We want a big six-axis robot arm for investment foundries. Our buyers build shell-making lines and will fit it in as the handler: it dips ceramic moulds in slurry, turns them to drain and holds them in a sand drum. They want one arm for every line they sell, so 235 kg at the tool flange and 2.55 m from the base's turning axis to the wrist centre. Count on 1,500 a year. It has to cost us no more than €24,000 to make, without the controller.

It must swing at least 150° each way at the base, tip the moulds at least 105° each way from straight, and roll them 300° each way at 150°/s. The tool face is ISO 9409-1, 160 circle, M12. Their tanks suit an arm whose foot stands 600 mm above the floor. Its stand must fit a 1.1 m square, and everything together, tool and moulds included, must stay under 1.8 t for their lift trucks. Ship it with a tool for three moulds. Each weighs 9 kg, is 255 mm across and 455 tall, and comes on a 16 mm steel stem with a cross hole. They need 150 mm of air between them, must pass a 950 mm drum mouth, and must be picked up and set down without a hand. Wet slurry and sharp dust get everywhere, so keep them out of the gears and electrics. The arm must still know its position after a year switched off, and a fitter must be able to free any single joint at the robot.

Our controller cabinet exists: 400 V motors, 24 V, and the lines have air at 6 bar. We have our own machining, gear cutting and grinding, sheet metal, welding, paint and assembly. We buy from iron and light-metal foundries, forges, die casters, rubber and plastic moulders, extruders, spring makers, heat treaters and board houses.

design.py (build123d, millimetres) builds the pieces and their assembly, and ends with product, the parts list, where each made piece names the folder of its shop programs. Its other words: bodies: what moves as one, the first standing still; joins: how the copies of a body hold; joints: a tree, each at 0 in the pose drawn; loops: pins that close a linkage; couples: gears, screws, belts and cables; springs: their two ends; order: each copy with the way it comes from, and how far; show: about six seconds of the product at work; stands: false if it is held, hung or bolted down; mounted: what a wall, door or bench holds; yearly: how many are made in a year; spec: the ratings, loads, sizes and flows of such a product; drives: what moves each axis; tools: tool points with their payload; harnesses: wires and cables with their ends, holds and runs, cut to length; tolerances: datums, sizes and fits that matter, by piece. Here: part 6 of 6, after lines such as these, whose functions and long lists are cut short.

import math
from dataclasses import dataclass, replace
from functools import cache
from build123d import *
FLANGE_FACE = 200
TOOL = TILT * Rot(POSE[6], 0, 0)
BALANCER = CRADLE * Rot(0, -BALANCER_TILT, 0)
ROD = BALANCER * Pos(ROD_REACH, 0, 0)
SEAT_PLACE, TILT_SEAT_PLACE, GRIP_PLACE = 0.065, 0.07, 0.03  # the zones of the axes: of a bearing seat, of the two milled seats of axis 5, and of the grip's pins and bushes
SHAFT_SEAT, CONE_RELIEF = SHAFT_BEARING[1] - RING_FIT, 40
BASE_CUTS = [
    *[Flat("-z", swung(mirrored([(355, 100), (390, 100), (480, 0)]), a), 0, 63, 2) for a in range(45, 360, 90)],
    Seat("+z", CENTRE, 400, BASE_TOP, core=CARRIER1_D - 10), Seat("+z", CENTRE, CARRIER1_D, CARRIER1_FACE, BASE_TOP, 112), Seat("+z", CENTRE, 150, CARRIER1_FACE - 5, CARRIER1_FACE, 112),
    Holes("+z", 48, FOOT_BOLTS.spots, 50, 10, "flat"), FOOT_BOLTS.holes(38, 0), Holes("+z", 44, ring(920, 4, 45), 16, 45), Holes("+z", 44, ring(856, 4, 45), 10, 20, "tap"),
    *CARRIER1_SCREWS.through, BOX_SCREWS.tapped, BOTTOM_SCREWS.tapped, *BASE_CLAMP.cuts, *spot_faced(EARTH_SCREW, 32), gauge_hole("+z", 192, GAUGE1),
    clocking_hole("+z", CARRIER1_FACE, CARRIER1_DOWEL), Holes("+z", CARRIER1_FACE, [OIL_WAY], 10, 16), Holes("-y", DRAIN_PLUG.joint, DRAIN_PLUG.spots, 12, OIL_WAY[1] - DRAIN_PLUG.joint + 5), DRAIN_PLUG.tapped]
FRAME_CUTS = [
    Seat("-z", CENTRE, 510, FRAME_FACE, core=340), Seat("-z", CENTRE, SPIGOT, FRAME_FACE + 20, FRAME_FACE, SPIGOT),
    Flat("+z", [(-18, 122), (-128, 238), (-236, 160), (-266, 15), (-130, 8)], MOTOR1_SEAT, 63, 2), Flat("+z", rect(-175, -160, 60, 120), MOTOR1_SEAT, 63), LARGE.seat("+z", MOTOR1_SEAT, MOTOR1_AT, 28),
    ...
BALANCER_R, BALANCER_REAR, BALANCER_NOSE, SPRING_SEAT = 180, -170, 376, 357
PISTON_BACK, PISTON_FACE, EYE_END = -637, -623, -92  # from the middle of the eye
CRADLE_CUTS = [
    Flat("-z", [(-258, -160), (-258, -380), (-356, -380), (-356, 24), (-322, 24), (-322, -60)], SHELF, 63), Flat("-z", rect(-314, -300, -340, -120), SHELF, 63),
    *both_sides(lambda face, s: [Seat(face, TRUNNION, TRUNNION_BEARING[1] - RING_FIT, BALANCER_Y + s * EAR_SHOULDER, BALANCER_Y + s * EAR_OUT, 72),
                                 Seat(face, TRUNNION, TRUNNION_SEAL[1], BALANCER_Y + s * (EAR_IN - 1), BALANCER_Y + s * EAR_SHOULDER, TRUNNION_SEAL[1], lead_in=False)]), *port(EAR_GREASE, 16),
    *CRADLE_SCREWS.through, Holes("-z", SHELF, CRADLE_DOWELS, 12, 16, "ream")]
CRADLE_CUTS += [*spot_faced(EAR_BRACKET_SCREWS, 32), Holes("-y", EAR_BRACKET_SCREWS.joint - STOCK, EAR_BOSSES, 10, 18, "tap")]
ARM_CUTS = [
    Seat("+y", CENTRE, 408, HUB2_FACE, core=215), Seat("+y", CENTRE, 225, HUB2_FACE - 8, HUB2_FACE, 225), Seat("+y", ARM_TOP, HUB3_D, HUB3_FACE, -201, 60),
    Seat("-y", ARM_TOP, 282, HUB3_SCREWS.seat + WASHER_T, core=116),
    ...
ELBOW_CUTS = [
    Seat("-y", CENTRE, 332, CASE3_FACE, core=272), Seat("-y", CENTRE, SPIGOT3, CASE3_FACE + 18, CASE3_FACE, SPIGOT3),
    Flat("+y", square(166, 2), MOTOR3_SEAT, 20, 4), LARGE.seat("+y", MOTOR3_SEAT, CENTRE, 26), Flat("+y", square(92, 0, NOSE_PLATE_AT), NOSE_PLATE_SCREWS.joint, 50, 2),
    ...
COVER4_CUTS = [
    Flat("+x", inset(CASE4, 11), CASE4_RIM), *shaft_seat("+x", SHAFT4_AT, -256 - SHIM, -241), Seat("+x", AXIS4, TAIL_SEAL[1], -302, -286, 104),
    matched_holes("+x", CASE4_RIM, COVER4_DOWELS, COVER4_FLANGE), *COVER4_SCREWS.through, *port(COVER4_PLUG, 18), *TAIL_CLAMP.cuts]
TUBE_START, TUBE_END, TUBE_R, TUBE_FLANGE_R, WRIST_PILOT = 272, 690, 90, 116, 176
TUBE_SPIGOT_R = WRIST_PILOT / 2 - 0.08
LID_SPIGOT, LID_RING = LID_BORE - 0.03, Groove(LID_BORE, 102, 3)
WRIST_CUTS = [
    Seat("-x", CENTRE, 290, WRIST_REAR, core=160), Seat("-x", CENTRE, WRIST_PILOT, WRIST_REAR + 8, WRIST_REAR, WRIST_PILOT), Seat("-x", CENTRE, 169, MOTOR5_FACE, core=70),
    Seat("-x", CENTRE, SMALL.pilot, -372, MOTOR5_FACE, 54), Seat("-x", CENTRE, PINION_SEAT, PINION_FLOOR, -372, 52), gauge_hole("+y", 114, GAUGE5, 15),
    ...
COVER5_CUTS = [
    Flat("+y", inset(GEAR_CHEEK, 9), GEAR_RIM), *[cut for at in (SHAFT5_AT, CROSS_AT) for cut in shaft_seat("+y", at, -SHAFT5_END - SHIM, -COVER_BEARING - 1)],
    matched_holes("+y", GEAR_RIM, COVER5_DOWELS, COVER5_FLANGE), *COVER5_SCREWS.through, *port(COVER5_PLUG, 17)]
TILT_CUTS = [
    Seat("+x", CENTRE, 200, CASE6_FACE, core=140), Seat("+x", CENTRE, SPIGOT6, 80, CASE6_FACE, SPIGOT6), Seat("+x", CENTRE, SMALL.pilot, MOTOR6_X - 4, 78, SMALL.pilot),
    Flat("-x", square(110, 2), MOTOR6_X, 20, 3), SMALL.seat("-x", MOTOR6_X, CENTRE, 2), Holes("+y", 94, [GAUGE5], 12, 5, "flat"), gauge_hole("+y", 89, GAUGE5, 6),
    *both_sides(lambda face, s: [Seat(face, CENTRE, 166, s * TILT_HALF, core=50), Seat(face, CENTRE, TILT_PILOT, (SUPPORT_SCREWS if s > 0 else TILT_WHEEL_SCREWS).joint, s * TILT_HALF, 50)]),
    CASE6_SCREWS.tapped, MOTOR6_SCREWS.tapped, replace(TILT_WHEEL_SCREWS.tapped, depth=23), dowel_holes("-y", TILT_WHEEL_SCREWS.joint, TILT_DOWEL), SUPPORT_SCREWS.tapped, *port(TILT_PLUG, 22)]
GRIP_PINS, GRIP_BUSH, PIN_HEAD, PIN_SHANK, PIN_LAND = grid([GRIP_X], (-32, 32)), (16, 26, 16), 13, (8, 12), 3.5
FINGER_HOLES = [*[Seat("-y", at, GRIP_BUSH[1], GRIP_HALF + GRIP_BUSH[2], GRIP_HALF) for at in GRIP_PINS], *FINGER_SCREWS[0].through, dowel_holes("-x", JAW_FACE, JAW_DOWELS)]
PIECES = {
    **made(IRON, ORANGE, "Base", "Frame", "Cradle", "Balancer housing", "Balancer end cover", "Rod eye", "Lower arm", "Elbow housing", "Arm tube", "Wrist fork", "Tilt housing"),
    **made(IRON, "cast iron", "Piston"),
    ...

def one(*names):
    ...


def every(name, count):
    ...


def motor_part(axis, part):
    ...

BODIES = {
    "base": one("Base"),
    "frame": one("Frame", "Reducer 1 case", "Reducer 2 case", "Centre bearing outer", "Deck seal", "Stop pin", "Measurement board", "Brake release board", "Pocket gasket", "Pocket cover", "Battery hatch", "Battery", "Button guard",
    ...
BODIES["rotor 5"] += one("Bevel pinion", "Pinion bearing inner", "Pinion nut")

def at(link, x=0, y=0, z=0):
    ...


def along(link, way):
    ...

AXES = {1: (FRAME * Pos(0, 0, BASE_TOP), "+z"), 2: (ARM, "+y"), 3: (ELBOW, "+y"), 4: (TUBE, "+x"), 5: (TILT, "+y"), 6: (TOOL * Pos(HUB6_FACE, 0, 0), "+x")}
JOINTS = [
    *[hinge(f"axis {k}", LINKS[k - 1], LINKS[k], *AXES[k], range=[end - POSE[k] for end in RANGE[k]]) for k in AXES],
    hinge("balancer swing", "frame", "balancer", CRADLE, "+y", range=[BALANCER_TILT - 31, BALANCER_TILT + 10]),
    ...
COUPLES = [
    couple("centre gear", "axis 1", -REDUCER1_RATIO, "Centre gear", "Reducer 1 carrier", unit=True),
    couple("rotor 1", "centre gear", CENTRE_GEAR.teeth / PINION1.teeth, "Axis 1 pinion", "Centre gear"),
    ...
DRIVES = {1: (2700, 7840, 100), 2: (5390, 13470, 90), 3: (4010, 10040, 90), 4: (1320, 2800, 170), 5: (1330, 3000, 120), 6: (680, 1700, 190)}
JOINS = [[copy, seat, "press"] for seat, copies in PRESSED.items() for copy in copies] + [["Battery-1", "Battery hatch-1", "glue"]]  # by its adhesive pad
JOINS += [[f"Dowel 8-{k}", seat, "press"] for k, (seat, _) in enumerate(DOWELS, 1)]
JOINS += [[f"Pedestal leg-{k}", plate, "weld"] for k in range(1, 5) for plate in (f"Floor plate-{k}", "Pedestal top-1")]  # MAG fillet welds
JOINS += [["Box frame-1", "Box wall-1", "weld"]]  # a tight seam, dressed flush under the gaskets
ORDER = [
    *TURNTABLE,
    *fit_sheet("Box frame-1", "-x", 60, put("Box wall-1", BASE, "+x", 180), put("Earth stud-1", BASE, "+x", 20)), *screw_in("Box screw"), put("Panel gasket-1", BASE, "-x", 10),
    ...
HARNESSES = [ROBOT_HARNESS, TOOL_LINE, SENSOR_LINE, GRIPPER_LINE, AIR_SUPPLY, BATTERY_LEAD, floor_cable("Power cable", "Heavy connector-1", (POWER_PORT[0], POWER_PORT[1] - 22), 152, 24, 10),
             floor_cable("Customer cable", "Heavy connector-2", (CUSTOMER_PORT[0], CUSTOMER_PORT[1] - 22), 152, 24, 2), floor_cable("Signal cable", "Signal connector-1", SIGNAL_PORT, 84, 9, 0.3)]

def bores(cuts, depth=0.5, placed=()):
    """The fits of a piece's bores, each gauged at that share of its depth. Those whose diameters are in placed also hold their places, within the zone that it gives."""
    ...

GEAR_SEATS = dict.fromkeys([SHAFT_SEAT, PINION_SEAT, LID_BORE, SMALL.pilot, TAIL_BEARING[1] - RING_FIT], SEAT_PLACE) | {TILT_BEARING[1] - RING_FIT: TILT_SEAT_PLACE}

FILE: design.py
TOLERANCES = {"Base": bores(BASE_CUTS), "Frame": bores(FRAME_CUTS), "Cradle": bores(CRADLE_CUTS), "Lower arm": bores(ARM_CUTS, 0.25), "Tilt housing": bores(TILT_CUTS),
              **{name: bores(cuts, placed=GEAR_SEATS) for name, cuts in (("Elbow housing", ELBOW_CUTS), ("Gear case cover", COVER4_CUTS), ("Wrist fork", WRIST_CUTS), ("Wrist gear cover", COVER5_CUTS))},
              "Gripper finger": bores(FINGER_HOLES, placed={GRIP_BUSH[1]: GRIP_PLACE}),
              "Hanger knob": {"features": [{"at": [x, 0, z], "d": PIN_SHANK[0], "size": [-0.01, 0.005], "position": GRIP_PLACE} for x, z in GRIP_PINS]},  # K7, always tight on the pins' n6 shanks
              "Arm tube": {"features": [{"at": [TUBE_END + 3, -TUBE_SPIGOT_R, 0], "size": "h7"}]}, "Bevel lid": {"features": [{"at": [LID_SPIGOT / 2, 0, 108], "size": "h7"}, {"at": [0, 0, 100], "d": SHAFT_SEAT, "size": "JS7", "position": SEAT_PLACE}]},
              "together": [["Frame", "Cradle"], ["Elbow housing", "Gear case cover"], ["Wrist fork", "Wrist gear cover"]]}

product = {
    "name": "Six-axis industrial robot arm for foundries, 235 kg, 2.55 m",
    "yearly": 1500,
    "pieces": PIECES, "bodies": BODIES, "joins": JOINS, "joints": JOINTS, "couples": COUPLES, "order": ORDER, "harnesses": HARNESSES, "tolerances": TOLERANCES,
    "loops": [{"between": ["balancer rod", "lower arm"], "at": at(ROD), "axis": along(ROD, "+y")}],
    # A press holds the springs short while the end cover is screwed on, and a jack while the eye is pinned; the order leaves both tools out
    "springs": [{"copy": copy, "from": ["balancer", at(BALANCER, SPRING_SEAT)], "to": ["balancer rod", at(ROD, PISTON_FACE)]} for copy in one("Outer spring", "Middle spring", "Inner spring")],
    "drives": [{"joint": f"axis {k}", "by": [motor_part(k, "stator"), motor_part(k, "rotor")], "rated": rated, "peak": peak, "speed": speed, "brake": True} for k, (rated, peak, speed) in DRIVES.items()]
    + [{"joint": f"jaw {k}", "by": ["Gripper-1", f"Gripper jaw-{k}"], "rated": 900, "peak": 900, "speed": 80} for k in (1, 2)],  # one piston works both jaws; at 6 bar
    "tools": [{"on": "Tool flange-1", "at": at(TOOL, FLANGE_FACE), "payload_kg": 235}],
    "stands": False, "mounted": every("Floor plate", 4),
    "show": [{"move": {"axis 1": -45, "axis 2": 35, "axis 3": -25, "axis 5": -10}, "seconds": 1.3},
             {"move": {"axis 2": 55, "axis 3": -48, "axis 5": -7, "axis 6": 120}, "seconds": 1},
             {"move": {"axis 2": 10, "axis 3": -45, "axis 4": 70, "axis 5": -10, "axis 6": -100}, "seconds": 1.4},
             {"move": {"axis 1": 50, "axis 2": 25, "axis 4": -40, "axis 5": -125, "axis 6": 300}, "seconds": 2.2},
             {"move": {f"axis {k}": 0 for k in AXES}, "seconds": 1.7}],
    # 1,310 kg of robot, and by estimate 270 kg of pedestal, dress pack, tool and moulds
    "spec": {"grams": 1580000, "mates": [["Tool flange-1", "PCD 160"]]},
}
